We need a petrol helicopter drone with two counter-rotating rotors on one mast, for survey and security crews who carry cameras to sites with no power. It has to lift 4.5 kg of payload and stay up for three quarters of an hour with it, in summer heat of 30 °C. The rotors are 1,778 mm across, because that's the pad size the crews clear. Dry mass should be about 14.5 kg, so that two people can carry it.

The payload hangs underneath and can be 90 mm deep. It must clear the ground when parked, and the crew must be able to start the engine by hand with it fitted. With the blades off, the machine has to stand in a van space 1.1 m long, 0.7 m wide and 1.3 m high. Pilots are not always gentle, so fully loaded it should take a flat drop of 80 mm without bending anything. It's flown by radio. If the link is lost, the engine must stop by itself.

We'll build five a year. It's a premium product, so function and safe handling come before cost, but I won't pay for production moulds that need hundreds of parts to earn their keep. We're a small machine shop that works mostly in metal. We can cut and harden gears, but we can't grind their teeth. Two fitters will put each machine together by hand, and they'll service it too.

# The design

## What it must lift and survive

Payload is 4.5 kg and fuel about 2 kg. The pieces add up to 16.4 kg dry, above the 14.5 kg asked, so I size for 23 kg, or 226 N.

- Hover: the disc is 2.48 m². Ideal power in air at 30 °C is 226^1.5 / √(2 × 1.16 × 2.48) = 1.4 kW. At a figure of merit of 0.6 and 94 % gear efficiency the engine gives 2.5 kW.
- Engine: a bought 70 cm³ two-stroke boxer of 5.6 kW. Its full power lifts about 390 N by the same formula.
- Fuel: 2.5 kW × 0.75 h × 0.7 kg/kWh = 1.3 kg, or 1.8 l. Two 1.3 l tanks stand ahead of and behind the mast. The rear one drains first, which moves the balance forward by about 1.0 kg × 109 mm / 22 kg = 5 mm.

## Getting two rotors onto one mast

| Choice | Taken | Rejected, and why |
|---|---|---|
| Crankshaft | upright, under the gearbox | lying: needs a right-angle drive as well |
| Reduction 7.59 | two spur stages, 17:43 and 22:66 | one stage: a 129-tooth wheel in module 1.25 is 161 mm across, and the rails stand 124 apart |
| Reversal | two 40-tooth bevel wheels with two idlers between them | second spur train: another 85 mm wheel, about 0.5 kg solid, plus its idler, with all tooth force on one side of the mast |
| Cyclic control | upper rotor only, swashplate above it | swashplate below: its rods would cross the lower rotor, which turns the other way |
| Yaw | lower collective plus tilting fins | fins alone: 2 × 0.017 m² × 90 Pa of wash gives 3 N, or under 2 N m at 593 mm |
| Frame | riveted square tube | welded: heat softens 6061-T6 at every joint |

The rotors turn at 11,000 / 7.59 = 1,450 rpm and stand 287 mm apart. At its 3° stop the lower tip rises 47 mm; at its 6° stop the upper one drops 93 mm. That leaves 147 mm between blade mid-planes, less blade bending.

## From crank to mast

A centrifugal clutch lets the engine idle with the rotors still. A sprag freewheel lets them run on when the engine stops. A jaw coupling rated at 16 N m follows, against 4.9 N m from the engine.

Tooth force is 4.9 N m / 10.6 mm = 460 N in the first stage and 12.3 N m / 13.75 mm = 890 N in the second. Since we can't grind teeth, the spur gears get a shallow case and polished flanks. The hollow layshaft lifts oil to the second mesh.

The outer shaft is 25 mm and drives the lower rotor; the 20 mm inner shaft drives the upper. A fixed 10 mm core inside both carries the masthead servos and their cable. The inner shaft is waisted to 16.5 mm, to put the mast's first bending mode near 35 Hz, between once and twice per turn (24 and 48 Hz). That is an estimate to be tested.

## Holding a blade that pulls 4.3 kN

Each blade hangs on one 6 mm shoulder screw in double shear: 4,300 / (2 × 28) = 77 MPa. The wood beside its bush, 19 × 14 mm, would see 16 MPa even without the aluminium root plates. The grip pulls on a needle thrust bearing of 19 kN static, held by an M6 thread at 4,300 / 20.1 = 214 MPa, class 12.9.

Routed maple needs no mould for 20 blades a year. A brass nose brings the outer section's centre of mass to the pitch axis, against flutter.

## Control forces

All six servos are rated at 1.5 N m and peak at 2.5 N m, on 16 mm horns.

| Axis | Needed | Available |
|---|---|---|
| Both rotors, hover | 2.5 kW × 0.94 / 152 rad/s = 15 N m | 35 N m |
| Lower collective | 44 N (estimate) × 16 mm = 0.7 N m | 1.5 N m |
| Swashplate, all on one servo | 44 × 14.5/22.5 = 28 N, 0.45 N m | 1.5 N m each, three servos |
| Fins | 3 N × 40 mm at most = 0.12 N m | 1.5 N m |

## Legs that bend and come back

The frame's underside is 179 mm up, and the payload hangs on the free ends of the engine plate's M5 bolts, 165 mm up. The recoil starter sits just above. A guide on the bottom rail turns its rope upward, to a handle beside the frame.

Each leg is one bow of 5 mm 7075 strip, and its ends slope at 37° to keep the skids within the van's width. I estimate the pair at 16 N/mm, so an 80 mm drop flexes them by about 64 mm and gives about 1,020 N, or 255 N per leg end. At the bolt holes, 255 × 215 mm / (33 × 5²/6) = 399 MPa, against about 500 at yield.

## What each family is made of

| Pieces | Material | Process and what it asks |
|---|---|---|
| Posts, rails, braces, skids | 6061-T6 tube | sawn, drilled in jigs; sleeves stop the M4 and M5 bolts crushing the rails |
| Gussets, deck, lugs | 6061-T6 sheet, 1.5 | laser; flat outlines |
| Legs | 7075-T6 | laser, bent soft to 25 mm radius, then hardened to T6, which could crack if bent so tightly |
| Gearbox case, base, sump | 6061-T6 | milled from block; seats bored, dowels for position |
| Spur gears and their shafts | 16MnCr5 | turned, hobbed, case-hardened, polished |
| Mast shafts, yokes | 42CrMo4 | turned, milled, ground |
| Hubs, grips, levers | 7075-T6 | turned or milled |
| Shrouds | A356 | investment cast from printed wax patterns, since a wax die would need a core and three slides; they face 250 °C mufflers |
| Fan duct, paddles | PA12 | printed from powder; the duct is a hollow scroll |
| Blades, nose weights | maple, brass | routed; milled |
| Fins | plywood | laser |
| Rope guide | acetal | milled; a smooth groove for the starter's rope |

Engine, bearings, bevel gears, freewheel, coupling, servos, ball links, tanks, temperature sensors and radio are bought.

## Wires and petrol

A 6 V pack feeds a fused power board on the rear deck. One cable climbs the core to the three masthead servos. The ignition has its own 4.8 V pack, and its feed passes a relay that the receiver holds closed; a lost link opens it. A ring sensor sits under one shroud screw on each cylinder and under one screw of the gearbox's sump, and the receiver sends their readings to the pilot. Their thin leads are tied along the servos' leads and aren't drawn. Petrol runs from rear tank to front tank, filler valve, filter and carburettor. The vent ends below the frame, away from the exhausts.

## Building and servicing it

1. Bolt the legs to the bottom rails, rivet up the frame, and add the skids.
2. Slide the engine in from the side with its fan and clutch shoes on, dowel and bolt it, then add the clutch's bell and housing.
3. Build the gearbox on the bench. Slide it on its bolts until it lines up with the engine, then ream and dowel it to the rails.
4. Add tail, lower head and electrics, then the rope guide and the starter. Its handle is glued and knotted on once the rope lies in the guide. Tanks, upper head and masthead follow. Blades go on last.

The blades come off with one screw each. Masthead and swashplate lift off over the mast cable's 8 mm plug. The ignition's battery comes out once the starter's handle is pulled aside; for the module under it, the rope guide comes off too, with two screws.

## Check against the brief

- Payload 4.5 kg: met on power, 390 N against 226 N; to be flown.
- 45 minutes: to be tested; 2.6 l carried against 1.8 l estimated.
- Sites with no power: the ignition's pack lasts 2 Ah / 0.6 A = 3.3 h. The radio's lasts one flight if it gives under 3.3 Ah / 0.75 h = 4.4 A on average, which has to be measured.
- Rotors 1,778 mm: met along the blades, but **missed** by 2.5 mm at the rear corners of the tips, which sweep 2 × √(889² + 47²) = 1,780.5 mm. Each blade must become 1.3 mm shorter before release.
- Dry mass 14.5 kg: **missed**, 16.4 kg. Gearbox and engine group make up 6.1 kg of it. Will 8.2 kg per carrier do, or must a smaller engine and gearbox be worked out?
- Van space: met, about 0.95 × 0.60 × 1.22 m without blades.
- Payload 90 mm deep: met when parked on level ground, with about 61 mm to spare: 165 mm less about 14 mm of leg sag.
- Hand start with payload on: met, also for a payload wider than the frame's 156 mm, which would be in the hand's way if the handle hung level with its top. The handle rests 80 mm above that. The lower blades stand only 495 mm above the handle, so a long pull straight up could bring the hand among them. The handbook has the rope pulled outward, at about 30° above level: 700 mm of it then lifts the hand by 350 mm. The guide's bend makes a pull straight up about e^(0.2 × π/2) = 1.4 times as hard, by estimate, and a slanting one less.
- 80 mm drop: met by sum for the legs, at 399 MPa against about 500, and for a payload 90 mm deep, to be tested; still open for the lower blades above the fins, as told below. The legs flex about 64 mm of the 165 mm under the bolts, which leaves 101 mm. With the bolts only 120 mm up, a payload deeper than about 55 mm could strike the ground.
- Engine stops on lost link: met if the receiver's failsafe is set to drop its switched output, to be tested on each machine. The machine then comes down without power. So the failsafe also sets a pitch, to be found by test, that keeps the rotors turning to slow the fall, and the handbook allows flight only where nobody is underneath or where it could drift as it falls.
- 30 °C: to be tested. The fan should cover the hover, but long full power would bring the cylinders to an estimated 240 °C, and the gearbox sheds only the hover's heat. Full power is for short spells. Temperature sensors on cylinders and gearbox warn the pilot by radio, at readings to be set by test.
- Five a year, no production moulds: met. A wax die for the shrouds would serve only 10 castings a year, so their wax patterns are printed, at a higher price per casting. Cost: not costed.

One more tight spot: a fully tilted fin whose top stood 50 mm above its crossbar would clear the teetered lower blade by only about 9 mm at full pitch. The fins' tops stand 16 mm above it, which leaves about 41 mm, by estimate. Its own weight bends the blade about 7 mm there, and the 80 mm drop, at 1,020 / 226 = 4.5 times the weight, about 32 mm. A load that comes suddenly can bend a blade up to twice as far, 64 mm, and it would then strike the fin. The blade's swing must be worked out before release, and the fins hung lower if it takes up the 41 mm; the drop test must then confirm it.

To the buyer: the model that follows has the 70 cm³ engine and its gearbox, not smaller ones. The question of the dry mass must be settled before we release it.

design.py (build123d, millimetres) builds the pieces and their assembly, and ends with product, the parts list, where each made piece names the folder of its shop programs. Its other words: bodies: what moves as one, the first standing still; joins: how the copies of a body hold; joints: a tree, each at 0 in the pose drawn; stops: copies that meet at the end of a range; loops: pins that close a linkage; couples: gears, screws, belts and cables; cables: drawn only; order: each copy with the way it comes from, and how far; show: about six seconds of the product at work; bends: pressed aside as the other moves; carries: the load of its use; yearly: how many are made in a year; spec: the ratings, loads, sizes and flows of such a product; drives: what moves each axis; tools: tool points with their payload; balances: it walks, flies, swims or balances. Part 1 of 5:

FILE: design.py
"""Petrol coaxial helicopter with 1778 mm rotors. The nose is +x, the mast stands on x = y = 0."""

import math
from contextlib import contextmanager

from build123d import *


X, Y, Z = Vector(1, 0, 0), Vector(0, 1, 0), Vector(0, 0, 1)
BOTH = (1, -1)
STANDING = (Align.CENTER, Align.CENTER, Align.MIN)
CUT = Mode.SUBTRACT
PITCH = {2.5: 0.45, 3: 0.5, 4: 0.7, 5: 0.8, 6: 1, 8: 1.25}
CIRCLIPS, CLIP_GROOVE = {20: (19, 2.6), 25: (23.9, 3)}, 1.3  # DIN 471: groove diameter and ring width, by the shaft
BOND = 0.03  # the play that retaining compound fills, where a bearing has a shoulder on one side only
DOWEL_SLIP = 0.4  # the second dowel of a pair stands in a slot that gives this much each way, along the line to the first

# Frame
TUBE, TUBE_WALL, TUBE_CORNER = 16, 1.5, 2
HALF_LENGTH, HALF_WIDTH = 175, 78
FRAME_BOTTOM, FRAME_MIDDLE, FRAME_TOP = 134, 380, 534
POST_X, POST_Y = HALF_LENGTH - TUBE / 2, HALF_WIDTH - TUBE / 2
RAIL_HALF, CROSS_HALF = HALF_LENGTH - TUBE, HALF_WIDTH - TUBE
SHEET, RIVET_HOLE = 1.5, 3.1
SLEEVE_HOLE, SLEEVE_LENGTH = 8, TUBE - TUBE_WALL  # sleeves keep the M4 and M5 bolts from crushing the rails
POST_RIVETS, RAIL_RIVETS, CROSS_RIVETS = (10, 30, 52), (29.5, 42.5), (27, 43, 59)  # from the frame's corner; the rails' rivets stand clear of the leg bolts' sleeves
MID_RIVET, BRACE_RIVETS, BRACE_FOOT = 14, (12, 26), 48
UPPER_RISE, LOWER_RISE = FRAME_TOP - FRAME_MIDDLE - 1.5 * TUBE, FRAME_MIDDLE - FRAME_BOTTOM - 1.5 * TUBE
LUG_X, LUG_RIVETS, LUG_EYE = -71, (-10, 10), (0, -6)  # a tether lug on each bottom rail
DECK_TOP, DECK_RIVETS = FRAME_TOP + SHEET, (-143, -108, -73)
SWITCH_X, SWITCH_Z, SWITCH_SCREWS = (129, 158), 567, 16.5

# Landing gear
SKID_D, SKID_WALL, SKID_LENGTH, SKID_Y, SKID_CAP_SCREW = 25, 1.5, 554, 285, 8
GROUND = -45  # the floor, by the heights used here; the assembly is raised to put it at 0. So far down, a payload 90 deep stays clear of it when the legs flex in an 80 mm drop
SKID_Z = GROUND + SKID_D / 2 + SHEET
LEG_X, LEG_THICK, LEG_TOP_WIDTH, LEG_FOOT_WIDTH, LEG_SLOPE, LEG_RADIUS, LEG_SHORT = 153, 5, 42, 34, 37, 25, 11
LEG_BOLTS = (139, 152)
SADDLE_WIDTH, SADDLE_TAB, SADDLE_BOLT, SADDLE_SPREAD, SADDLE_DRAW = 34, 36, 28, 9, 0.5

# Tanks
TANK_X, TANK_WIDTH, TANK_HEIGHT, TANK_CORNER, TANK_PORTS = 109, 100, 78, 12, 40
TANK_Z = FRAME_MIDDLE + TUBE / 2
STRAP_WIDTH, STRAP_THICK, STRAP_FOOT, STRAP_BOLT, STRAP_TOP = 10, 1, 44, 49, 489
FILLER_D, FILLER_Y, FILLER_BARBS = 15, -18, (-9, 0)

# Engine and clutch
CRANK_X = 17.5
PLATE_Z, PLATE_THICK, BEARER = FRAME_BOTTOM + TUBE, 5, 52
ENGINE_Z, ENGINE_CENTRE, ENGINE_TOP, CYLINDER_STAGGER = PLATE_Z + PLATE_THICK, 222, 270, 8
ENGINE_FEET, NOSE_SCREWS, HEAD_FACE, HEAD_SCREWS, PLUG_X, MUFFLER_X = 24, 17, 112, 14, 86, 67
MUFFLER_Y, EXHAUST_AT, EXHAUST_BEND = -49, (-1, -36.6, -27), 20  # the mufflers stand 10 off the shrouds' outlets; the front stub, from its port, leans out past the rail
ENGINE_DOWELS, PLATE_DOWEL = [(s * ENGINE_FEET, s * 14) for s in BOTH], -BEARER - 10  # from the crankshaft; they keep it in line with the gearbox
CARB_X, CARB_FACE, THROTTLE_Y, THROTTLE_IDLE, THROTTLE_SWING = -6, -104, -88, -155, 75
THROTTLE_SERVO = Vector(-70, -45, ENGINE_Z)
ENGINE_SPIGOT, POST_PLATE, POST_BOSS, POST_CIRCLE, POST_D, CLUTCH_Z = 32, 5, 3, 46.5, 10, 312
POST_SPIGOT, POST_SPIGOT_LENGTH = 8, 1.5  # with the engine's spigot they centre the bell on the crankshaft
FAN_Z, SHOE_Z, SHOE_THICK, SHOE_D, SHOE_SCREWS, MAGNET_R = 274, 314, 12, 63.2, 12, 30
VANES, VANE_THICK, VANE_LINE = 18, 2, [(29.5, 0), (34, 0), (39, -6)]  # radius and angle: they curve forward, clockwise from above
SHOE_LEAF, SHOE_LEAF_ARC, SHOE_SLIT, SHOE_FOOT = 3, (25, 55), 3.2, 17
LINER_D, CRANK_PILOT, SHROUD_BOSS = 64, 2, 3
SHROUD_WALLS = (1.5, 2, 2.1, 2.2)  # from the mouth to the end wall, where the casting is fed
DUCT_HALF, DUCT_Y, DUCT_Z, DUCT_WALL, DUCT_EYE, DUCT_LUG = 50, (41, 76), (279.5, 304.5), 1.5, 64, 8
SHROUD_WINDOW, SHROUD_SIDE = ((57.5, 92.5), (-16.5, 16.5)), 39
BELL_BEARING, COUPLING_Z = 342, 400
COUPLING_LENGTH, COUPLING_HUB, SPIDER = 35, 11, 10  # jaw coupling size 14: each shaft ends flush with its hub, clear of the spider
STARTER_D, STARTER_SCREWS = 80, [(a * 38.5, b * 28) for a in BOTH for b in BOTH]
ROPE, ROPE_X, ROPE_OUT, ROPE_BEND, ROPE_IN_HANDLE = 4, 22, 16, 12, 26  # it leaves the starter at ROPE_X from the crankshaft, and rises at ROPE_OUT from the rail
ROPE_GUIDE_TOP, ROPE_GUIDE_FOOT, ROPE_SCREWS = 40, 6, (14.5, 29.5)  # above the rail's underside; under the screws' heads; from the crankshaft
SENSOR = 1  # the thickness of a temperature sensor's ring, under a screw's head
FILTER_AT, FILTER_ANGLE, FILTER_D = Vector(62, -42, ENGINE_TOP + POST_PLATE), 70, 12

# Gearbox
STAGE_1, STAGE_2, BEVELS = (1.25, 17, 43), (1.25, 22, 66), (1.5, 20, 40)  # module, pinion, wheel
LAY_GEAR_WIDTH, BULL_WIDTH = 10, 11
BACKLASH, BEVEL_FACE = 0.08, 9
KEY, KEYSEAT, FAN_KEYWAY, LAY_KEYWAY, BULL_KEYWAY = 4, 2.3, 8.9, 8.9, 11.9  # DIN 6885 keys; keyways from the axis
LAY_X = STAGE_2[0] * (STAGE_2[1] + STAGE_2[2]) / 2
REDUCTION = STAGE_1[2] / STAGE_1[1] * STAGE_2[2] / STAGE_2[1]
HOUSING_Z, SUMP_Z, SUMP_FLOOR, BASE_Z, CASE_Z, CASE_TOP, NECK_TOP = 448, 489, 498, 526, 538, 602, 610
STAGE_1_Z, STAGE_2_Z, APEX_Z, WHEEL_FRONT, WHEEL_BACK, PINION_BACK = 499, 514, 565.5, 12.5, 23.5, 38
CASE_REAR, CASE_FRONT, CASE_HALF, CASE_LEAN = -47, 75, 72, 15
CASE_SCREWS = [(x, s * 57.5) for x in (CASE_REAR + 4, CASE_FRONT - 4) for s in BOTH]
CASE_DOWELS = [(CASE_REAR + 4, 50), (CASE_FRONT - 4, -50)]
BASE_EARS, EAR_HOLE, BASE_DOWEL = (-55, 83), 6, 92.5  # the gearbox slides on its bolts until it is in line with the engine; then the dowels' holes are reamed through ears and rails
SUMP_SCREWS = [(x, s * y) for x, y in ((-30, 37.5), (66, 32)) for s in BOTH]
SUMP_DOWELS = [(14, s * 45.5) for s in BOTH]
SUMP_ROOM, SUMP_WALL, OIL_FLOOR, OIL_WAY, OIL_WAY_END = (44, 29.6), 2.5, 491, 6, 16  # radii round mast and layshaft; the oil gathers below the gears
OIL_BORE, OIL_JET, OIL_GROOVE = 5, 1.2, (23, 520.5, 522)  # the hollow layshaft lifts it to two jets, in a groove of its pinion
HOUSING_SCREWS = [(a * 15.5, b * 15.5) for a in BOTH for b in BOTH]
COVER_SCREWS = [(CASE_REAR + 5 + 28 * k, up) for k in range(5) for up in (5, 62)]  # along x, up the slope
GASKET, GASKET_SQUEEZED, IDLER_SCREWS, IDLER_WIDTH, BREATHER = 0.5, 0.4, 22, 20, (56, 30)
SHIM, WHEEL_FLANGE, WHEEL_SCREWS, IDLER_DOWELS = 0.5, 3, 17.8, 3.5  # a shim behind each bevel gear sets its mesh
SUMP_VENT, SUMP_DRAIN = (80.5, 0, FRAME_TOP), (92, 0, 494)

# Mast
SEAT = {15: 14.99, 16: 15.99, 22: 21.99, 24: 23.99, 26: 25.99, 32: 31.985, 37: 36.985}  # M7, by the bearing's outer diameter
CUP_SEAT, HUB_CUP_SEAT = 25.98, 25.97  # for the drawn cups HK2010: N6 in steel, R6 in aluminium
OUTER_D, OUTER_BORE, INNER_D, INNER_BORE, CORE_D, CORE_BORE, SLIDING_PLAY = 25, 21, 20, 13, 10, 7, 0.05
OUTER_Z, INNER_Z, INNER_TOP, CORE_Z, CORE_TOP = 563, 510, 1058, 490, 1114
WAIST_D, WAIST, WAIST_CONE = 16.5, (577, 703), 5  # inside the outer shaft: it puts the mast's first bending mode near 35 Hz, between once and twice a turn
CORE_PLAY, CORE_GROOVE = 0.02, (8.4, 495.3, 496.6)  # the core slides through its bearings; an O-ring seals its foot
CORE_KEYS, CORE_CLAMP = ((492.5, 180), (1110.5, 40)), 160  # height and azimuth of the dog screws that fix the core in the sump and the masthead on the core; a second screw takes up the masthead's play
LOWER_ROTOR, UPPER_ROTOR, FLYBAR_Z, WASHOUT_Z, SWASH_Z, MASTHEAD_Z = 695, 982, 1017, 1044, 1068, 1101
LOWER_AZIMUTH, UPPER_AZIMUTH = -1, -80
LOWER_HUB_SCREWS, LOWER_HUB_D, LOWER_HUB_HALF, LOWER_KEYS = (60, 120, 240, 300), 31, 22, -17.2
LOWER_TEETER, LOWER_BAND, LOWER_PAD, LOWER_BELT, LOWER_FLANGE_D, LOWER_COLLAR_D, LOWER_DAMPER = 3, 18, 16, (34.4, 7), 46, 22.4, 4  # the lower rotor teeters on one O-ring
UPPER_HUB_D, UPPER_HUB_SCREWS, UPPER_HUB_COLLAR, FLYBAR_HUB_D, FLYBAR_HUB_SCREWS = 29, (914, 938), 963, 28, 1000
ROTOR_TEETER, YOKE_BORE, YOKE_PAD, EAR_IN, EAR_OUT, EAR_WIDTH, DAMPER_SEAT = 6, 22.6, 17, 18.1, 25, 14, 12.2  # the upper rotor teeters between two O-rings

# Blades and grips, measured from the mast
TIP, CHORD, NOSE, THICKNESS, ROOT_THICK, ROOT_WIDTH = 889, 64, 17, 8, 14, 28
ROOT_START, BLADE_BOLT, ROOT_FLARE, ROOT_END, AIRFOIL_START = 80, 100, 112, 136, 152
ROOT_PLATE, ROOT_RIVETS, BLADE_BUSH_D = 4, (117, 124, 131), 9
TIP_SECTIONS = [(TIP - 26, 0, THICKNESS), (TIP - 17, 8, 7), (TIP - 7, 28, 4.6), (TIP, 54, 1.8)]  # radius, sweep of the nose, thickness
WEIGHT_SPAN, WEIGHT_WIDTH = (400, 860), 6  # a brass nose brings the section's centre of mass to the pitch axis, against flutter
WEIGHT_SCARF, WEIGHT_TIP = 120, 0.8  # its inner end tapers, and so takes up the blade's stretch gently
GROOVE_WIDTH, GROOVE_DEPTH, GROOVE_CUTTER, TONGUE_PLAY = 2, 7.5, 22, 0.1  # its tongue is bonded and pinned between two lips of the wood
WEIGHT_PINS, WEIGHT_PIN_D = [(545 + 41 * k, NOSE - WEIGHT_WIDTH - 4) for k in range(8)], 2.5
HUB_FACE, HUB_BAND, HUB_BOSS, SPINDLE_D, SPINDLE_END = 26, 16, 16, 12, 59.5
GRIP_START, GRIP_COLLAR, GRIP_END, GRIP_D, GRIP_FLAT = 27, (56, 70), 112, 24, 11
WEB_START, WEB_END, THRUST_SEAT, ARM_SCREWS = 37.5, 49.5, 60, (40.5, 46.5)
ROOT_STACK, ROOT_PLAY = ROOT_THICK + 2 * ROOT_PLATE, 0.5  # the play takes the plates' two bond lines and the wood's scatter; the bush alone fills the fork
FORK_START, FORK_D, FORK_GAP, FORK_HEIGHT, FORK_CORNER = 76, 32, ROOT_STACK + ROOT_PLAY, 29, 4
PITCH_ARM, PARKED_PITCH, FULL_PITCH = 23.5, -10, 12

# Links and levers
BALL_SEAT, BALL_TOP, EYE_LENGTH, LEVER_THICK, SHOULDER, LEVER_BUSH = 4.5, 3, 13, 4.8, 5, 5.5
PIVOT_D, PIVOT_WIDTH, PIVOT_FLANGE = 7, 3, 0.8  # flanged ball bearing F683ZZ, in every pivot that swings once a turn
HEAD_LEVER, LEVER_OFFSET = 2 * (PIVOT_WIDTH - PIVOT_FLANGE), SHIM + PIVOT_FLANGE
HORN, HORN_FACE, SERVO_HOLES = 16, 16.5, [(x, y) for x in (-34, 14) for y in (5, -5)]  # standard servo, 48 x 10
SERVO_REACH = HORN_FACE + BALL_SEAT
SERVO_FRAME_THICK, SERVO_FRAME_HEIGHT, SERVO_FRAME_SCREWS = 6, 62, 10.5
SLIDER_Z, SLIDER_PINS, SLEEVE_FLANGE, SLEEVE_R, DRIVER_Z, DRIVER_R, DRIVER_PINS = 620, 24, 644, 25.5, 664, 18, 21
LINK_ANGLE = math.degrees(math.atan2(PITCH_ARM, GRIP_START - BALL_SEAT))
LEVER_X, LEVER_Z, LEVER_ARM, STAND_SCREWS = -41, 624.5, 41, 11
COLLECTIVE_SERVO_X, COLLECTIVE_HORN = -67, 16
SERVO_LUG_END, SERVO_LUG_WIDTH, SERVO_LUG_PLAY = -83, 14, 1.5  # the collective servo stands on a lug of the gearbox's base, flush in a notch of the deck
LOWER_GUIDE_X, LOWER_GUIDE_SCREWS = 30, (43, 53)
MIXER_IN, MIXER_OUT, MIXER_TILT = 8, 14.5, 16  # the inner arm keeps the blade rod's eye and screw clear of the yoke
SEESAW_IN, SEESAW_OUT, SEESAW_END, SEESAW_BALL, TEETER, BAR_THICK = 16.3, 20.8, 47, 34, 15, 10
CAGE_IN, CAGE_OUT, CAGE_END, CAGE_BALL = 24, 28.6, 72, 6
PADDLE_START, PADDLE_END, PADDLE_CHORD, FLYBAR_D, FLYBAR_IN_CAGE, FLYBAR_IN_PADDLE = 195, 277, 46, 4, 12, 20
WASHOUT_HALF, WASHOUT_PIVOT, WASHOUT_PINS, WASHOUT_PIN_ANGLE = 14, 4, 12.25, -45
WASHOUT_LINK_END, WASHOUT_BALL_END = (-22, -2.5), (37, 5)  # from the arm's pivot
SWASH_RING_R, SWASH_PLATE_R, SWASH_PLATE_UP = 23.5, 29.5, 11
MASTHEAD_D, MASTHEAD_THICK, MASTHEAD_SERVOS, MASTHEAD_SERVO_R, MASTHEAD_HORN = 100, 6, (70, 190, 310), 19, -27
MASTHEAD_BOSS, MASTHEAD_WEB, MASTHEAD_PLUG_SCREWS = 18, 3, [(6, 0), (-6, 0)]
MAST_PLUG = (8, 18)  # masthead, swashplate and O-rings come off over the mast cable's plug
MASTHEAD_POSTS, MASTHEAD_POST_R = [a + b for a in MASTHEAD_SERVOS for b in (18, 100)], 46
SWASH_ARM = 18

# Tail
BOOM_D, BOOM_BORE, BOOM_Z, BOOM_START, BOOM_END = 16, 14, 523, -181, -579
SOCKET_FACE, SOCKET_END, COLLAR_X, COLLAR_FLATS = -HALF_LENGTH - SHEET, -200, -337, 26
TORQUE_D, TORQUE_START, TEE_X, TEE_WIDTH, CROSSBAR_D, CROSSBAR_UP = 6, -145, -593, 18, 10, 10
FIN_Y, FIN_THICK, FIN_SCREWS, FIN_TILT = 172, 3, 7, 20
TORQUE_BORE, TAIL_PIN, CRANK_THICK, FIN_STOP_R, FIN_STOP_D = 3, 2, 7.5, 6.2, 3  # cross pins key crank and tee to the torque shaft; a pin in the tee stops in a notch of the boom's bush
FIN_OUTLINE = [(-63, 16, 13), (43, 16, 20), (100, -32, 12), (18, -121, 14), (-63, -121, 24)]  # from the crossbar; it hangs low, clear of the lower blades
FIN_SERVO_X = TORQUE_START + HORN_FACE
STAY_D, STAY_BOW = 8, 20

# Electrics
BOARD_AT, BOARD_SIZE, BOARD_HOLES, BOARD_SPACER = Vector(-117, -4, DECK_TOP), (44, 50), (18, 21), 10
BOARD_PLUGS = {"supply": (-6, -19.5), "ignition": (7, -20), "receiver": (-17.5, -5), "gyro": (-17.5, 11), "mast": (17.5, -6), "collective": (17.5, 10.5), "throttle": (-6.5, 20), "fins": (6.5, 20)}
HOOD_HALF, HOOD_HEIGHT, HOOD_LENGTH, HOOD_FOOT, HOOD_SCREWS = 28, 47, 46, 15, (15, 38)
RADIO_PACK, RADIO_PACK_AT = (70, 44, 44), (-118, 53)  # five sub-C cells, 23 x 43, three and two
IGNITION_PACK, IGNITION_MODULE, IGNITION_Y = (56, 30, 30), (56, 32, 20), 56  # four AA cells, 14.5 x 50.5, two and two
PACK_PAD, PACK_STRAP, PACK_STRAP_Y = 3, 16, 52  # each pack is strapped down on foam


# ---------------------------------------------------------------- features


def sin(angle):
    return math.sin(math.radians(angle))


def cos(angle):
    return math.cos(math.radians(angle))


def tan(angle):
    return math.tan(math.radians(angle))


def polar(r, angle, z=0):
    return Vector(r * cos(angle), r * sin(angle), z)


def at(point, z=Z, x=None):
    """The place at a point whose z axis, and x axis if given, point these ways."""
    return Location(Plane(origin=point, x_dir=x, z_dir=z))


def block(x, y, z, mode=Mode.ADD):
    """A box between two values of x, of y and of z."""
    with Locations((sum(x) / 2, sum(y) / 2, sum(z) / 2)):
        Box(abs(x[1] - x[0]), abs(y[1] - y[0]), abs(z[1] - z[0]), mode=mode)


def boss(spots, along, d, length, mode=Mode.ADD):
    with Locations(*[at(spot, along) for spot in spots]):
        Cylinder(d / 2, length, align=STANDING, mode=mode)


def drill(spots, along, d, depth):
    boss(spots, along, d, depth, CUT)


def tap(spots, along, d, depth):
    """Blind threads; the tap drill goes three pitches further."""
    drill(spots, along, d, depth)
    drill(spots, along, d - PITCH[d], depth + 3 * PITCH[d])


def seat(spot, along, d, depth, lead=0.4):
    """A bearing seat with its lead-in chamfer."""
    drill([spot], along, d, depth)
    with Locations(at(spot, along)):
        Cone(d / 2 + lead, d / 2, lead, align=STANDING, mode=CUT)


def outline(corners, radius=0, plane=Plane.XY):
    """A sketch through corners (x, y) or (x, y, own radius)."""
    with BuildSketch(plane) as sketch:
        Polygon(*[corner[:2] for corner in corners], align=None)
        for x, y, *own in corners:
            if r := (own or [radius])[0]:
                fillet(sketch.vertices().sort_by_distance((x, y, 0))[0], r)
    return sketch.sketch


def rectangle(x, y, radius=0, plane=Plane.XY):
    return outline([(x[0], y[0]), (x[1], y[0]), (x[1], y[1]), (x[0], y[1])], radius, plane)


def belted(circles, plane=Plane.XY):
    """A sketch of circles (x, y, radius) and the straight tangents from each to the next."""
    with BuildSketch(plane) as sketch:
        for x, y, r in circles:
            with Locations((x, y)):
                Circle(r)
        for (x0, y0, r0), (x1, y1, r1) in zip(circles, circles[1:]):
            way = math.degrees(math.atan2(y1 - y0, x1 - x0))
            side = math.degrees(math.acos((r0 - r1) / math.hypot(x1 - x0, y1 - y0)))
            touching = ((x0, y0, r0, -side), (x1, y1, r1, -side), (x1, y1, r1, side), (x0, y0, r0, side))
            Polygon(*[(x + r * cos(way + a), y + r * sin(way + a)) for x, y, r, a in touching], align=None)
    return sketch.sketch


def slot(a, b, width, plane=Plane.XY):
    return belted([(*a, width / 2), (*b, width / 2)], plane)


def slot_ends(dowels):
    """The centres at both ends of the second dowel's slot."""
    first, second = (Vector(spot) for spot in dowels)
    return [second + (second - first).normalized() * s * DOWEL_SLIP for s in BOTH]


def hole_and_slot(dowels, along, d, depth):
    """For a pair of dowels that are fast in the mating piece: the hole locates, the slot only clocks."""
    first, second = (Vector(spot) for spot in dowels)
    drill([first], along, d, depth)
    extrude(slot((-DOWEL_SLIP, 0), (DOWEL_SLIP, 0), d, Plane(second, second - first, along)), depth, dir=along, mode=CUT)


def level(z):
    return Plane.XY.offset(z)


def stepped(outer, bore=(), edge=0.3):
    """Corners (r, z) of a turned piece, its edges chamfered. Rows: (d, from, to) or, for a cone, (d, from, to, d at the end)."""
    sides = [[p for d, z0, z1, *end in rows for p in ((d / 2, z0), ((end or [d])[0] / 2, z1))] for rows in (outer, bore or [(0, outer[0][1], outer[-1][2])])]
    corners, chamfered = [Vector(p) for p in dict.fromkeys(sides[0] + sides[1][::-1])], []
    for before, here, after in zip(corners[-1:] + corners, corners, corners[1:] + corners[:1]):
        come, go = here - before, after - here
        size = min(edge, come.length / 3, go.length / 3)
        if here.X and size and come.normalized().cross(go.normalized()).Z > 0.999:
            chamfered += [here - come.normalized() * size, here + go.normalized() * size]
        else:
            chamfered.append(here)
    return [(round(p.X, 3), round(p.Y, 3)) for p in chamfered]


def half_section(corners):
    return outline(corners, plane=Plane.XZ)


def make_turned(corners):
    with BuildPart() as piece:
        revolve(half_section(corners), Axis.Z)
    return piece.part


def make_round_tube(d, bore, length):
    with BuildPart() as piece:
        Cylinder(d / 2, length, align=STANDING)
        if bore:
            drill([(0, 0, 0)], Z, bore, length)
    return piece.part


def strip(path, thick, plane):
    """The section of a bent strip: path holds its centre line's corners (x, y, inside radius)."""
    points, sides = [Vector(p[:2]) for p in path], []
    ways = [(b - a).normalized() for a, b in zip(points, points[1:])]
    for side in BOTH:
        row = []
        for point, corner, come, go in zip(points, path, ways[:1] + ways, ways + ways[-1:]):
            out = Z.cross(come + go) / (1 + come.dot(go))
            spot = point + out * (side * thick / 2)
            row.append((spot.X, spot.Y, corner[2] + (0 if side * come.cross(go).Z > 0 else thick) if len(corner) > 2 else 0))
        sides += row[::side]
    return outline(sides, plane=plane)


def tooth_half_angle(module, teeth, r, backlash):
    """Half the angle, in radians, that a 20 degree involute tooth takes at radius r."""
    base = module * teeth / 2 * cos(20)
    involute = lambda angle: math.tan(angle) - angle
    return (math.pi / 2 - backlash / module) / teeth + involute(math.radians(20)) - involute(math.acos(min(base / r, 1)))


def spur_teeth(module, teeth, plane):
    """A spur gear's outline with one tooth on +x."""
    tip, root = module * (teeth / 2 + 1), module * (teeth / 2 - 1.25)
    radii = [root + module * (0.35 + 1.9 * k / 5) for k in range(6)]
    flank = [(r, math.degrees(tooth_half_angle(module, teeth, r, BACKLASH))) for r in radii]
    foot = min(flank[0][1] + math.degrees(0.3 * module / root), 170 / teeth)
    with BuildLine() as tooth:
        for side in BOTH:
            Spline(*[polar(r, side * half) for r, half in flank])
            RadiusArc(polar(root, side * foot), polar(radii[0], side * flank[0][1]), -side * 0.38 * module)
        ThreePointArc(polar(tip, -flank[-1][1]), polar(tip, 0), polar(tip, flank[-1][1]))
        ThreePointArc(polar(root, foot), polar(root, 180 / teeth), polar(root, 360 / teeth - foot))
    return plane * Face(Wire([edge.rotate(Axis.Z, 360 * k / teeth) for k in range(teeth) for edge in tooth.edges()]))


def cut_teeth(module, teeth, z0, z1):
    """Hobs the blank between two heights."""
    around = Wire.make_circle(module * teeth, level(z0))
    extrude(Face(around, [spur_teeth(module, teeth, level(z0)).outer_wire()]), z1 - z0, dir=Z, mode=CUT, clean=False)


AIRFOIL = [(0, 0), (0.02, 0.9), (0.25, 1.38), (0.6, 1.05), (1, 0)]  # control points: shares of the chord and of the thickness


def wing_section(x, nose, tail, thick, land):
    """A symmetric airfoil across x, with a flat land at each edge; a land as high as it is thick gives a rectangle."""
    top, bottom = [[Vector(x, nose + (tail - nose) * s, side * (land + (thick - land) * f) / 2) for s, f in AIRFOIL] for side in BOTH]
    return Face(Wire([Edge.make_bezier(*top), Edge.make_line(top[-1], bottom[-1]), Edge.make_bezier(*bottom[::-1]), Edge.make_line(bottom[0], top[0])]))


# ---------------------------------------------------------------- frame


def square_section(plane):
    half, inside = TUBE / 2, TUBE / 2 - TUBE_WALL
    return rectangle((-half, half), (-half, half), TUBE_CORNER, plane) - rectangle((-inside, inside), (-inside, inside), TUBE_CORNER - TUBE_WALL, plane)


def make_post():
    """Stands on z = 0; +x and +y are its outer faces."""
    height, middle = FRAME_TOP - FRAME_BOTTOM, FRAME_MIDDLE - FRAME_BOTTOM
    one_wall = [POST_RIVETS[0], height - POST_RIVETS[0], middle - MID_RIVET]
    both_walls = [z for b in POST_RIVETS[1:] for z in (b, height - b)] + [middle + MID_RIVET]
    with BuildPart() as piece:
        extrude(square_section(Plane.XY), height, dir=Z)
        for face in (X, Y):
            drill([face * TUBE / 2 + Z * z for z in one_wall], -face, RIVET_HOLE, TUBE / 2)
            drill([face * TUBE / 2 + Z * z for z in both_walls], -face, RIVET_HOLE, TUBE)
    return piece.part


def make_rail(half, sideways, downward=(), upward=()):
    """A tube along x, its outer face toward -y. Holes: (places along x, diameter, walls passed)."""
    with BuildPart() as piece:
        extrude(square_section(Plane.YZ), half, both=True)
        for face, rows in ((-Y, sideways), (Z, downward), (-Z, upward)):
            for places, d, walls in rows:
                drill([face * TUBE / 2 + X * x for x in places], -face, d, walls * TUBE / 2)
    return piece.part


def from_corners(half, distances):
    return [s * (half - a) for a in distances for s in BOTH]


def make_top_rail():
    return make_rail(RAIL_HALF, [(from_corners(HALF_LENGTH, RAIL_RIVETS), RIVET_HOLE, 2)], [(DECK_RIVETS, RIVET_HOLE, 1), (BASE_EARS, 4.5, 2), (BASE_EARS, SLEEVE_HOLE, 1), ([BASE_DOWEL], 3, 2)])


def make_middle_rail():
    return make_rail(RAIL_HALF, [(from_corners(HALF_LENGTH, CROSS_RIVETS[:2]), RIVET_HOLE, 1)], [((STRAP_BOLT, -STRAP_BOLT), 3.4, 2)])


def make_bottom_rail():
    legs, engine = [s * x for x in LEG_BOLTS for s in BOTH], [CRANK_X + s * BEARER for s in BOTH]
    rivets = from_corners(HALF_LENGTH, RAIL_RIVETS) + [LUG_X + x for x in LUG_RIVETS]
    return make_rail(RAIL_HALF, [(rivets, RIVET_HOLE, 2), ([CRANK_X + x for x in ROPE_SCREWS], 3.4, 2)], [(legs, 4.5, 2), (engine, 5.5, 2), (engine, SLEEVE_HOLE, 1), ([CRANK_X + PLATE_DOWEL], 3, 2)], [(legs, SLEEVE_HOLE, 1)])


RAIL_SLEEVE = stepped([(SLEEVE_HOLE - 0.1, 0, SLEEVE_LENGTH)], [(5.2, 0, SLEEVE_LENGTH)], 0.2)


def make_rail_sleeve():
    return make_turned(RAIL_SLEEVE)


def make_cross_rail():
    return make_rail(CROSS_HALF, [(from_corners(HALF_WIDTH, CROSS_RIVETS), RIVET_HOLE, 1)])


def make_middle_cross_rail():
    return make_rail(CROSS_HALF, [(from_corners(HALF_WIDTH, CROSS_RIVETS[:2]), RIVET_HOLE, 1)])


def make_boom_rail():
    with BuildPart() as piece:
        add(make_rail(CROSS_HALF, [(from_corners(HALF_WIDTH, CROSS_RIVETS[:2]), RIVET_HOLE, 1), (from_corners(HALF_WIDTH, CROSS_RIVETS[2:]), RIVET_HOLE, 2)]))
        drill([(0, -TUBE / 2, BOOM_Z - FRAME_TOP + TUBE / 2)], Y, TORQUE_D + 0.5, TUBE)  # for the torque shaft
    return piece.part


def brace_line(rise):
    """A brace's length and its lean from upright."""
    return math.hypot(2 * BRACE_FOOT, rise), math.degrees(math.atan2(2 * BRACE_FOOT, rise))


def make_brace(rise, hand):
    """Along x, mitred at both ends to lie on the cross rails; its outer face is +z."""
    length, lean = brace_line(rise)
    skew = hand * TUBE * tan(lean)
    with BuildPart() as piece:
        extrude(square_section(Plane.YZ), length / 2 + TUBE, both=True)
        extrude(outline([(s * length / 2 + t * skew, t * TUBE) for s, t in ((-1, -1), (1, -1), (1, 1), (-1, 1))], plane=level(-TUBE)), 2 * TUBE, dir=Z, mode=Mode.INTERSECT)
        drill([(x, 0, TUBE / 2) for x in from_corners(length / 2, BRACE_RIVETS)], -Z, RIVET_HOLE, TUBE / 2)
    return piece.part


def make_upper_brace():
    return make_brace(UPPER_RISE, 1)


def make_lower_brace():
    return make_brace(LOWER_RISE, -1)


def brace_rivets(rise, start, way=1):
    lean = brace_line(rise)[1]
    return [(HALF_WIDTH - BRACE_FOOT + s * sin(lean), start + way * s * cos(lean)) for s in BRACE_RIVETS]


# Gussets: outline and rivets, x along the rail from the frame's corner, y along the post
ON_POST, ON_MID_POST = [(TUBE / 2, b) for b in POST_RIVETS], [(TUBE / 2, s * MID_RIVET) for s in BOTH]
ON_RAIL, ON_CROSS, ON_MID_RAIL = [(a, TUBE / 2) for a in RAIL_RIVETS], [(a, TUBE / 2) for a in CROSS_RIVETS], [(a, 0) for a in CROSS_RIVETS[:2]]
BRACED_CORNER = [(0, 0), (66, 0), (66, 17), (52, 42), (17, 64), (0, 64)]
GUSSETS = {
    "Side gusset": ([(0, 0), (48, 0), (48, 17), (17, 62), (0, 62)], ON_POST + ON_RAIL),
    "Inner gusset": ([(16.5, 0), (48, 0), (48, 17), (17, 62), (0, 62), (0, 16.5), (16.5, 16.5, 0.8)], ON_POST[1:] + ON_RAIL),
    "End gusset": ([(0, 0), (66, 0), (66, 17), (17, 62), (0, 62)], ON_POST + ON_CROSS),
    "Upper brace gusset": (BRACED_CORNER, ON_POST + ON_CROSS + brace_rivets(UPPER_RISE, TUBE)),
    "Lower brace gusset": (BRACED_CORNER, ON_POST + ON_CROSS + brace_rivets(LOWER_RISE, TUBE)),
    "Knee gusset": ([(0, -42), (46, -42), (52, -12), (52, 35), (0, 26)], ON_MID_POST + ON_MID_RAIL + brace_rivets(UPPER_RISE, TUBE / 2) + brace_rivets(LOWER_RISE, -TUBE / 2, -1)),
    "Middle gusset": ([(0, -24), (16, -24), (50, -8), (50, 8), (16, 8), (16, 20), (0, 20)], ON_MID_POST + ON_MID_RAIL),
    "Tank gusset": ([(0, -34), (16, -34), (66, -8), (66, 8), (16, 8), (16, 20), (0, 20)], ON_MID_POST + ON_MID_RAIL),
    "Switch plate": ([(0, -59, 8), (85, -59, 8), (85, 0), (57, 0, 5), (45, 17, 5), (26, 32, 20), (17, 62), (0, 62)], ON_POST + ON_RAIL),
    "Tether lug": ([(-16, 14), (-16, 2), (-6, -13, 6), (6, -13, 6), (16, 2), (16, 14)], [(x, TUBE / 2) for x in LUG_RIVETS]),
}


def make_gusset(name):
    corners, rivets = GUSSETS[name]
    with BuildPart() as piece:
        extrude(outline(corners, 1.5), SHEET, dir=Z)
        drill(rivets, Z, RIVET_HOLE, SHEET)
    return piece.part


def make_side_gusset():
    return make_gusset("Side gusset")


def make_inner_gusset():
    return make_gusset("Inner gusset")


def make_end_gusset():
    return make_gusset("End gusset")


def make_upper_brace_gusset():
    return make_gusset("Upper brace gusset")


def make_lower_brace_gusset():
    return make_gusset("Lower brace gusset")


def make_knee_gusset():
    return make_gusset("Knee gusset")


def make_middle_gusset():
    return make_gusset("Middle gusset")


def make_tank_gusset():
    return make_gusset("Tank gusset")


def make_tether_lug():
    with BuildPart() as piece:
        add(make_gusset("Tether lug"))
        drill([LUG_EYE], Z, 6.5, SHEET)
    return piece.part


def make_switch_plate():
    down = FRAME_TOP - SWITCH_Z
    with BuildPart() as piece:
        add(make_gusset("Switch plate"))
        for a in [HALF_LENGTH - x for x in SWITCH_X]:
            extrude(rectangle((a - 8.5, a + 8.5), (down - 12.5, down + 12.5), 1), SHEET, dir=Z, mode=CUT)
            drill([(a, down + s * SWITCH_SCREWS) for s in BOTH], Z, 2.8, SHEET)
    return piece.part


BOARD_SPOTS = [(a * BOARD_HOLES[0], b * BOARD_HOLES[1]) for a in BOTH for b in BOTH]
HOOD_SPOTS = [(a * HOOD_SCREWS[0], b * HOOD_SCREWS[1]) for a in BOTH for b in BOTH]
SERVO_LUG_Y = -SERVO_REACH - SERVO_FRAME_THICK / 2
COLLECTIVE_FEET = [(COLLECTIVE_SERVO_X + s * SERVO_FRAME_SCREWS, SERVO_LUG_Y) for s in BOTH]
DECK_GROMMETS, CLINCH_SHANK = [(-151, -50), (-70, 8)], 4.2


def strap_slots(middle, length, thick):
    """For the strap round a pack that lies along x"""
    width = max(3, thick)
    for s in BOTH:
        x = middle + s * (length + width - 0.8) / 2
        extrude(slot((x, PACK_STRAP_Y - PACK_STRAP / 2), (x, PACK_STRAP_Y + PACK_STRAP / 2), width), thick, dir=Z, mode=CUT)


def servo_lug(near_root, far_root, play=0):
    """Corners (x, y, radius) of the collective servo's lug, from its near flank to its far one; each flank ends at its root's x."""
    near, far = (SERVO_LUG_Y - s * (SERVO_LUG_WIDTH / 2 + play) for s in BOTH)
    return [(near_root, near, 4.2), (SERVO_LUG_END - play, near, 3), (SERVO_LUG_END - play, far, 3), (far_root, far, 4.2)]


def make_deck():
    front = CASE_REAR - 1
    edge = [(-RAIL_HALF, -HALF_WIDTH), (-64, -HALF_WIDTH), (-64, -55), (front, -55)]
    with BuildPart() as piece:
        extrude(outline(edge + servo_lug(front, front, SERVO_LUG_PLAY) + [(x, -y) for x, y in edge[::-1]], 2), SHEET, dir=Z)
        drill([(x, s * POST_Y) for x in DECK_RIVETS for s in BOTH], Z, RIVET_HOLE, SHEET)
        drill([(BOARD_AT.X + x, BOARD_AT.Y + y) for x, y in HOOD_SPOTS], Z, CLINCH_SHANK, SHEET)
        drill(DECK_GROMMETS, Z, 10, SHEET)
        strap_slots(RADIO_PACK_AT[0], RADIO_PACK[0], SHEET)
    return piece.part


HOOD_SIDE, HOOD_EDGE = HOOD_HALF - 0.5, HOOD_HALF + HOOD_FOOT
HOOD_PATH = [(-HOOD_EDGE, 0.5), (-HOOD_SIDE, 0.5, 1), (-HOOD_SIDE, HOOD_HEIGHT - 0.5, 1), (HOOD_SIDE, HOOD_HEIGHT - 0.5, 1), (HOOD_SIDE, 0.5, 1), (HOOD_EDGE, 0.5)]


def make_hood():
    """The hat-shaped cover in which the power board hangs."""
    with BuildPart() as piece:
        extrude(strip(HOOD_PATH, 1, Plane.YZ), HOOD_LENGTH / 2, both=True)
        drill(HOOD_SPOTS + BOARD_SPOTS, Z, 3.4, HOOD_HEIGHT)
    return piece.part


def make_power_board():
    with BuildPart() as piece:
        extrude(rectangle(*[(-size / 2, size / 2) for size in BOARD_SIZE]), 1.6, dir=Z)
        drill(BOARD_SPOTS, Z, 3.2, 1.6)
    return piece.part


STRAP_SIDE, STRAP_OVER = TANK_X - TANK_WIDTH / 2 - STRAP_THICK / 2, TANK_HEIGHT + STRAP_THICK / 2
STRAP_POST, STRAP_RIVET = RAIL_HALF - STRAP_THICK / 2, FRAME_TOP - POST_RIVETS[2] - TANK_Z
STRAP_PATH = [(STRAP_FOOT, STRAP_THICK / 2), (STRAP_SIDE, STRAP_THICK / 2, 1), (STRAP_SIDE, STRAP_OVER, TANK_CORNER), (STRAP_POST, STRAP_OVER, 1), (STRAP_POST, STRAP_TOP - TANK_Z)]


def make_tank_strap():
    with BuildPart() as piece:
        extrude(strip(STRAP_PATH, STRAP_THICK, Plane.XZ), STRAP_WIDTH / 2, both=True)
        drill([(STRAP_BOLT, 0, 0)], Z, 3.4, STRAP_THICK)
        drill([(RAIL_HALF, 0, STRAP_RIVET)], -X, RIVET_HOLE, STRAP_THICK)
    return piece.part


# ---------------------------------------------------------------- landing gear

LEG_DOWN, LEG_NORMAL = Vector(0, cos(LEG_SLOPE), -sin(LEG_SLOPE)), Vector(0, sin(LEG_SLOPE), cos(LEG_SLOPE))
LEG_AT_SKID = Vector(0, SKID_Y, SKID_Z - FRAME_BOTTOM) + LEG_NORMAL * (SKID_D - LEG_THICK) / 2
LEG_FOOT = LEG_AT_SKID - LEG_DOWN * LEG_SHORT
LEG_KNEE = LEG_FOOT.Y + (LEG_FOOT.Z + LEG_THICK / 2) / tan(LEG_SLOPE)
LEG_PATH = [(-LEG_FOOT.Y, LEG_FOOT.Z), (-LEG_KNEE, -LEG_THICK / 2, LEG_RADIUS), (LEG_KNEE, -LEG_THICK / 2, LEG_RADIUS), (LEG_FOOT.Y, LEG_FOOT.Z)]
LEG_TAPER = (106, 245)
LEG_EDGE = 0.4  # the long edges are broken, since the machine is carried by its legs


def make_leg():
    """One bow for both skids; its top face is z = 0."""
    half = [(LEG_TOP_WIDTH / 2, LEG_TAPER[0]), (LEG_FOOT_WIDTH / 2, LEG_TAPER[1]), (LEG_FOOT_WIDTH / 2, SKID_Y)]
    side = [(x, -y) for x, y in half[::-1]] + half
    foot = LEG_AT_SKID - LEG_DOWN * SADDLE_BOLT + LEG_NORMAL * LEG_THICK / 2
    with BuildPart() as piece:
        extrude(strip(LEG_PATH, LEG_THICK, Plane.YZ), LEG_TOP_WIDTH / 2, both=True)
        extrude(outline(side + [(-x, y) for x, y in side[::-1]], plane=level(1)), FRAME_BOTTOM - GROUND, dir=-Z, mode=Mode.INTERSECT)
        long_edges = [edge for edge in piece.edges() if edge.length > 1.5 * LEG_THICK and abs((edge % 0.5).X) < 0.5]
        chamfer(long_edges, LEG_EDGE)
        drill([(x - LEG_X, s * POST_Y, 0) for x in LEG_BOLTS for s in BOTH], -Z, 4.5, LEG_THICK)
        for s in BOTH:
            drill([(t * SADDLE_SPREAD, s * foot.Y, foot.Z) for t in BOTH], Vector(0, -s * LEG_NORMAL.Y, -LEG_NORMAL.Z), 4.5, LEG_THICK)
    return piece.part


SADDLE_UNDER = SKID_D / 2 - LEG_THICK - SADDLE_DRAW - SHEET / 2


def make_saddle():
    """A P-clip round the skid, which lies along x. Its tabs take the leg between them, and the bolts close the gap under it, which draws the ring tight."""
    r, middle = SKID_D / 2, (SKID_D + SHEET) / 2
    with BuildPart() as piece:
        with BuildSketch(Plane.YZ):
            Circle(r + SHEET)
            Circle(r, mode=CUT)
            Rectangle(SKID_D, SKID_D, align=(Align.MAX, Align.MIN), mode=CUT)
            add(rectangle((-SADDLE_TAB, 0), (r, r + SHEET)))
            add(strip([(-middle, 0), (-middle, SADDLE_UNDER, SHEET), (-SADDLE_TAB, SADDLE_UNDER)], SHEET, Plane.XY))
        extrude(amount=SADDLE_WIDTH / 2, both=True)
        drill([(s * SADDLE_SPREAD, -SADDLE_BOLT, 0) for s in BOTH], Z, 4.5, SKID_D)
    return piece.part


def make_skid():
    with BuildPart() as piece:
        add(make_round_tube(SKID_D, SKID_D - 2 * SKID_WALL, SKID_LENGTH))
        drill([(SKID_D / 2, 0, z) for z in (SKID_CAP_SCREW, SKID_LENGTH - SKID_CAP_SCREW)], -X, 3.4, SKID_D / 2)
    return piece.part


SKID_CAP = stepped([(SKID_D - 2 * SKID_WALL - 0.2, -15, 0), (27, 0, 15), (27, 15, 18, 22)], edge=0.8)


def make_skid_cap():
    with BuildPart() as piece:
        revolve(half_section(SKID_CAP), Axis.Z)
        tap([(SKID_D / 2 - SKID_WALL, 0, -SKID_CAP_SCREW)], -X, 3, 10)
    return piece.part


# ---------------------------------------------------------------- engine bay

ENGINE_FOOT_SPOTS = [(a * ENGINE_FEET, b * ENGINE_FEET) for a in BOTH for b in BOTH]
NOSE_SPOTS = [(a * NOSE_SCREWS, b * NOSE_SCREWS) for a in BOTH for b in BOTH]
PLATE_DOWELS = [(PLATE_DOWEL, s * POST_Y) for s in BOTH]
POST_ANGLES = (45, 135, 225, 315)
FILTER_CLIP = FILTER_AT + polar(12, FILTER_ANGLE + 90)
PICKUP_AT = polar(MAGNET_R, 90)
POST_SPOTS, DUCT_SPOTS = [polar(POST_CIRCLE, a) for a in POST_ANGLES], [(s * (DUCT_HALF + 6), 30) for s in BOTH]


def make_engine_plate():
    """Two bearers and their web; the origin is under the crankshaft."""
    x, y, out, inside = THROTTLE_SERVO.X - CRANK_X, THROTTLE_SERVO.Y, BEARER + 9, BEARER - 9
    rear = PLATE_DOWEL - 5
    corners = [(rear, -HALF_WIDTH), (-inside, -HALF_WIDTH), (-inside, -34), (inside, -34), (inside, -HALF_WIDTH), (out, -HALF_WIDTH), (out, HALF_WIDTH), (rear, HALF_WIDTH), (rear, CROSS_HALF), (-out, CROSS_HALF - 12), (-out, y + 16), (x - 41, y + 16), (x - 41, y - 16), (rear, y - 16)]
    with BuildPart() as piece:
        extrude(outline(corners, 4), PLATE_THICK, dir=Z)
        extrude(rectangle((x - 30.3, x + 10.3), (y - 10.3, y + 10.3), 1), PLATE_THICK, dir=Z, mode=CUT)
        for s in BOTH:
            extrude(rectangle(sorted((s * 34, s * 52)), (-21, 21), 5), PLATE_THICK, dir=Z, mode=CUT)
            extrude(rectangle(sorted((s * 38, s * 53)), (36, 58), 5), PLATE_THICK, dir=Z, mode=CUT)
        strap_slots(0, IGNITION_MODULE[0], PLATE_THICK)
        drill([(0, 0)], Z, 40, PLATE_THICK)  # the starter's pawls reach the crank here
        drill(STARTER_SCREWS, Z, 4, PLATE_THICK)
        drill(ENGINE_FOOT_SPOTS + [(a * BEARER, b * POST_Y) for a in BOTH for b in BOTH], Z, 5.5, PLATE_THICK)
        drill([(x + u, y + v) for u, v in SERVO_HOLES], Z, 3, PLATE_THICK)
        drill(PLATE_DOWELS, Z, 3, PLATE_THICK)
        hole_and_slot(ENGINE_DOWELS, Z, 3, PLATE_THICK)
    return piece.part

def make_post_plate():
    """Its bore sits on the engine's spigot, and the four posts sit in its bosses."""
    (ear_x, ear_y), top = DUCT_SPOTS[0], POST_PLATE + POST_BOSS
    filter_arm = [(26, -40, 4.2), (FILTER_AT.X + 3, FILTER_AT.Y - 13.5, 10), (FILTER_AT.X + 11.5, FILTER_AT.Y + 7, 10), (40, -21, 4.2)]
    ear = [(40, ear_y - 9, 4.2), (ear_x + 6, ear_y - 6, 5), (ear_x + 6, ear_y + 7, 5), (40, 40, 0)]
    with BuildPart() as piece:
        extrude(outline([(-40, -40), *filter_arm, *ear, *[(-x, y, r) for x, y, r in ear[::-1]]], 7), POST_PLATE, dir=Z)
        boss(POST_SPOTS, Z, 12, top)
        drill([(0, 0)], Z, ENGINE_SPIGOT + 0.02, POST_PLATE)
        drill(NOSE_SPOTS, Z, 5.5, POST_PLATE)
        drill(POST_SPOTS, Z, 4, top)
        drill([spot + Z * top for spot in POST_SPOTS], -Z, POST_SPIGOT, POST_SPIGOT_LENGTH + 0.3)
        drill([(FILTER_CLIP.X, FILTER_CLIP.Y), *DUCT_SPOTS], Z, 3, POST_PLATE)
        drill([PICKUP_AT], Z, 6, POST_PLATE)
    return piece.part


def make_rope_guide():
    """Stands on the bottom rail's outer face: y outward, z up from the rail's underside. Its groove turns the starter's rope upward."""
    top, floor = ROPE_GUIDE_TOP, ROPE_OUT - ROPE / 2 - 0.2
    with BuildPart() as piece:
        extrude(outline([(0, -10, 0), (20, -10, 17), (20, top, 2), (0, top, 0)], plane=Plane.YZ), 12, both=True)
        groove = [(-1, -11, 0), (21, -11, 0), (21, top + 1, 0), (floor, top + 1, 0), (floor, -3.8, ROPE_BEND), (-1, -3.8, 0)]
        extrude(outline(groove, plane=Plane.YZ), ROPE / 2 + 0.5, both=True, mode=CUT)
        spots = [x - ROPE_X for x in ROPE_SCREWS]
        drill([(x, 20, TUBE / 2) for x in spots], -Y, 6.5, 20 - ROPE_GUIDE_FOOT)
        drill([(x, ROPE_GUIDE_FOOT, TUBE / 2) for x in spots], -Y, 3.4, ROPE_GUIDE_FOOT)
    return piece.part


POST_Z = ENGINE_TOP + POST_PLATE + POST_BOSS
POST_LENGTH = CLUTCH_Z - POST_Z
POST_ENDS = (-POST_SPIGOT_LENGTH, POST_LENGTH + POST_SPIGOT_LENGTH)
CLUTCH_POST = stepped([(POST_SPIGOT - 0.02, POST_ENDS[0], 0), (POST_D, 0, POST_LENGTH), (POST_SPIGOT - 0.02, POST_LENGTH, POST_ENDS[1])], [(4.5, *POST_ENDS)], 0.2)
FUNNEL = stepped([(22, -7, 0), (28, 0, 4), (23, 4, 14), (23, 14, 43, 50), (54, 43, 48)], [(18, -7, 14), (18, 14, 48, 51)])


def make_funnel():
    return make_turned(FUNNEL)


def make_clutch_post():
    return make_turned(CLUTCH_POST)


def shroud_section(x, half_y, half_z, radius, wall):
    return rectangle((wall - half_y, half_y - wall), (wall - half_z, half_z - wall), radius - wall, Plane.YZ.offset(x))


SHROUD_MOUTH, SHROUD_END = 35, HEAD_FACE + 2
SHROUD_ROWS = [(SHROUD_MOUTH, SHROUD_SIDE, 36, 14), (94, SHROUD_SIDE, 36, 17), (106, 36, 33, 18), (SHROUD_END, 29, 26, 18)]  # x, half width, half height, corner


def shroud_room():
    """The space inside, up to the two bosses that bear on the cylinder's head."""
    with BuildPart() as room:
        loft([shroud_section(*row, wall) for row, wall in zip([*SHROUD_ROWS[:-1], (HEAD_FACE, 30, 27, 18)], SHROUD_WALLS)], ruled=True)
        drill([(HEAD_FACE, s * HEAD_SCREWS, 0) for s in BOTH], -X, 8, SHROUD_BOSS)
        fillet(room.edges().group_by(Axis.X)[-1], 1)
    return room.part


def shroud_openings():
    """What is cut from its sides, by the way each faces: the duct's inlet, the outlet round the exhaust port, and the hole for the plug."""
    along, up = SHROUD_WINDOW
    inlet = extrude(rectangle(along, up, 3, Plane.XZ.offset(-20)), 40, dir=Y, mode=Mode.PRIVATE)
    outlet = extrude(rectangle((25, along[1]), up, 5, Plane.XZ.offset(20)), 40, dir=-Y, mode=Mode.PRIVATE)
    return {"+Y": inlet, "-Y": outlet, "-Z": Solid.make_cylinder(10.5, 60, Plane((PLUG_X, 0, 0), z_dir=-Z))}


def make_shroud():
    """Its cylinder points along +x. The duct's air enters on +y, passes the fins, and leaves round the exhaust port and over the head."""
    openings = list(shroud_openings().values())
    with BuildPart() as piece:
        loft([shroud_section(*row, 0) for row in SHROUD_ROWS], ruled=True)
        add([shroud_room(), *openings], mode=CUT)
        drill([(SHROUD_END, s * HEAD_SCREWS, 0) for s in BOTH], -X, 4.5, 2 + SHROUD_BOSS)
        for z in (-16, -9, 9, 16):  # air outlets
            extrude(slot((-13, z), (13, z), 4, Plane.YZ.offset(HEAD_FACE - 1)), 4, mode=CUT)
    return piece.part


def duct_room(wall):
    """The duct's outside, or with a wall its air space: a scroll from the tongue round the fan to a chest on +y, a trunk down behind the crankcase, and an arm with a nozzle to each shroud."""
    (near, far), (low, high), (along, up), half = DUCT_Y, DUCT_Z, SHROUD_WINDOW, DUCT_HALF
    axes = {s: ENGINE_CENTRE - s * CYLINDER_STAGGER for s in BOTH}
    arm = lambda s: [(s * half, axes[s] + 26, 10), (s * (along[1] + 4), axes[s] + 22, 8), (s * (along[1] + 4), axes[s] - 19, 3), (s * (half + 4), axes[s] - 19, 3)]
    chest = outline([(-half, -2, 12), (-33, -22), (30, 4), (half, 26, 12), (half, far), (-half, far)])
    trunk = outline([(-half, low + 3 * wall), (half, low + 3 * wall), *arm(1), (32, axes[1], 10), *arm(-1)[::-1]])
    with BuildPart() as room:
        with BuildSketch(level(low + wall)):
            Circle(FAN_D / 2 + 1.7 + DUCT_WALL)
            add(chest)
            if wall:
                offset(amount=-wall)
        extrude(amount=high - low - 2 * wall)
        with BuildSketch(Plane.XZ.offset(wall - far)):
            add(trunk)
            if wall:
                offset(amount=-wall)
        extrude(amount=far - near - 2 * wall)
        rim = DUCT_WALL - wall
        for s, axis in axes.items():
            mouth = rectangle(sorted((s * (along[0] - rim), s * (along[1] + rim))), (axis + up[0] - rim, axis + up[1] + rim), 3 + rim, Plane.XZ.offset(-SHROUD_SIDE - 0.5))
            extrude(mouth, 2 * DUCT_WALL, dir=Y)
    return room.part


def make_fan_duct():
    """Closed round the fan but for the eye in its roof; the fan's disc shuts the hole in its floor. It is lowered over the fan"""
    foot = ENGINE_TOP + POST_PLATE
    with BuildPart() as piece:
        add(duct_room(0))
        for x, y in DUCT_SPOTS:
            extrude(slot((x, y), (0.84 * x, y), 11, level(foot)), DUCT_LUG, dir=Z)
        add(duct_room(DUCT_WALL), mode=CUT)
        drill([(x, y, foot) for x, y in DUCT_SPOTS], Z, 3.5, DUCT_LUG)
        drill([Z * DUCT_Z[0]], Z, FAN_D + 2, DUCT_WALL)
        drill([Z * DUCT_Z[1]], -Z, DUCT_EYE, DUCT_WALL)
        drill([spot + Z * DUCT_Z[0] for spot in POST_SPOTS[:2]], Z, POST_D + 0.6, DUCT_Z[1] - DUCT_Z[0])
    return piece.part


FAN_D, FAN_HUB, FAN_DISC, FAN_VANES = 76, SHOE_Z - FAN_Z, (7, 11), 28
FAN = stepped([(ENGINE_SPIGOT - 2, 0, FAN_DISC[0]), (FAN_D, FAN_DISC[0], FAN_VANES), (34, FAN_VANES, FAN_HUB)], [(14, 0, FAN_HUB)])


def make_fan():
    with BuildPart() as piece:
        revolve(half_section(FAN), Axis.Z)
        with BuildSketch(level(FAN_DISC[1])):
            Circle(40)
            Circle(17.5, mode=CUT)
            with PolarLocations(0, VANES):
                SlotArc(Edge.make_three_point_arc(*[polar(r, angle) for r, angle in VANE_LINE]), VANE_THICK, mode=CUT)
        extrude(amount=FAN_VANES, mode=CUT)
        block((0, FAN_KEYWAY), (-KEY / 2, KEY / 2), (0, FAN_HUB), CUT)  # for the crankshaft's key
        tap([(0, s * SHOE_SCREWS, FAN_HUB) for s in BOTH], -Z, 4, 10)
        drill([(0, MAGNET_R, FAN_DISC[0])], Z, 4.1, 2)  # the ignition's timing magnet
    return piece.part


SHOE_PILOT = (14, 0, CRANK_PILOT + 0.5)
CLUTCH_SHOES = stepped([(SHOE_D, 0, SHOE_THICK)], [SHOE_PILOT, (6.6, CRANK_PILOT + 0.5, SHOE_THICK - 6.5), (11, SHOE_THICK - 6.5, SHOE_THICK)])


def make_clutch_shoes():
    """Each shoe leads on a leaf of the rim: free at idle, it swings out to the liner at 4100 rpm. Its spring temper bears a liner worn by 0.5"""
    r, (start, end) = (SHOE_D - SHOE_SLIT) / 2 - SHOE_LEAF, SHOE_LEAF_ARC
    knee = polar(r, start)
    with BuildPart() as piece:
        revolve(half_section(CLUTCH_SHOES), Axis.Z)
        with BuildSketch() as slit:
            SlotArc(Edge.make_circle(r, start_angle=start, end_angle=end), SHOE_SLIT)
            add(slot((knee.X, knee.Y), (SHOE_FOOT, knee.Y - 6), SHOE_SLIT))
            add(slot((SHOE_FOOT, knee.Y - 6), (SHOE_FOOT, -36), SHOE_SLIT))
            add(slit.sketch_local.rotate(Axis.Z, 180))
        extrude(amount=SHOE_THICK, mode=CUT)
        drill([(0, s * SHOE_SCREWS, 0) for s in BOTH], Z, 4.5, SHOE_THICK)
        drill([(0, s * SHOE_SCREWS, SHOE_THICK) for s in BOTH], -Z, 8, 4.5)
    return piece.part


BELL_Z = SHOE_Z - 1
BELL_SHOULDER = BELL_BEARING - BELL_Z
CLUTCH_LINER = stepped([(67.95, 0, 14)], [(LINER_D, 0, 14)], 0)
BELL_JOURNAL, BELL_CLIP, BELL_TOP = 25.005, BELL_SHOULDER + 7, BELL_SHOULDER + 10
BELL_SEATS = [(17.99, 16, 20), (20, 20, 31), (20.99, 31, BELL_TOP)]  # lower bearing, the sprags' race, upper bearing
CLUTCH_BELL = stepped([(71, 0, 17), (28.5, 17, BELL_SHOULDER), (BELL_JOURNAL, BELL_SHOULDER, BELL_CLIP), (CIRCLIPS[25][0], BELL_CLIP, BELL_CLIP + CLIP_GROOVE), (24.9, BELL_CLIP + CLIP_GROOVE, BELL_TOP)], [(68, 0, 14), (16, 14, 16), *BELL_SEATS], 0.2)
CLUTCH_HOUSING_TOP = BELL_BEARING - CLUTCH_Z
CLUTCH_HOUSING = stepped([(104, 0, 4), (94, 4, CLUTCH_HOUSING_TOP + 1), (45, CLUTCH_HOUSING_TOP + 1, CLUTCH_HOUSING_TOP + 8)], [(76, 0, CLUTCH_HOUSING_TOP - 2), (34, CLUTCH_HOUSING_TOP - 2, CLUTCH_HOUSING_TOP), (SEAT[37], CLUTCH_HOUSING_TOP, CLUTCH_HOUSING_TOP + 8)])


def make_clutch_bell():
    with BuildPart() as piece:
        revolve(half_section(CLUTCH_BELL), Axis.Z)
        drill([polar(24, a, 14) for a in range(0, 360, 45)], Z, 12, 3)  # vents
    return piece.part


def make_clutch_liner():
    return make_turned(CLUTCH_LINER)
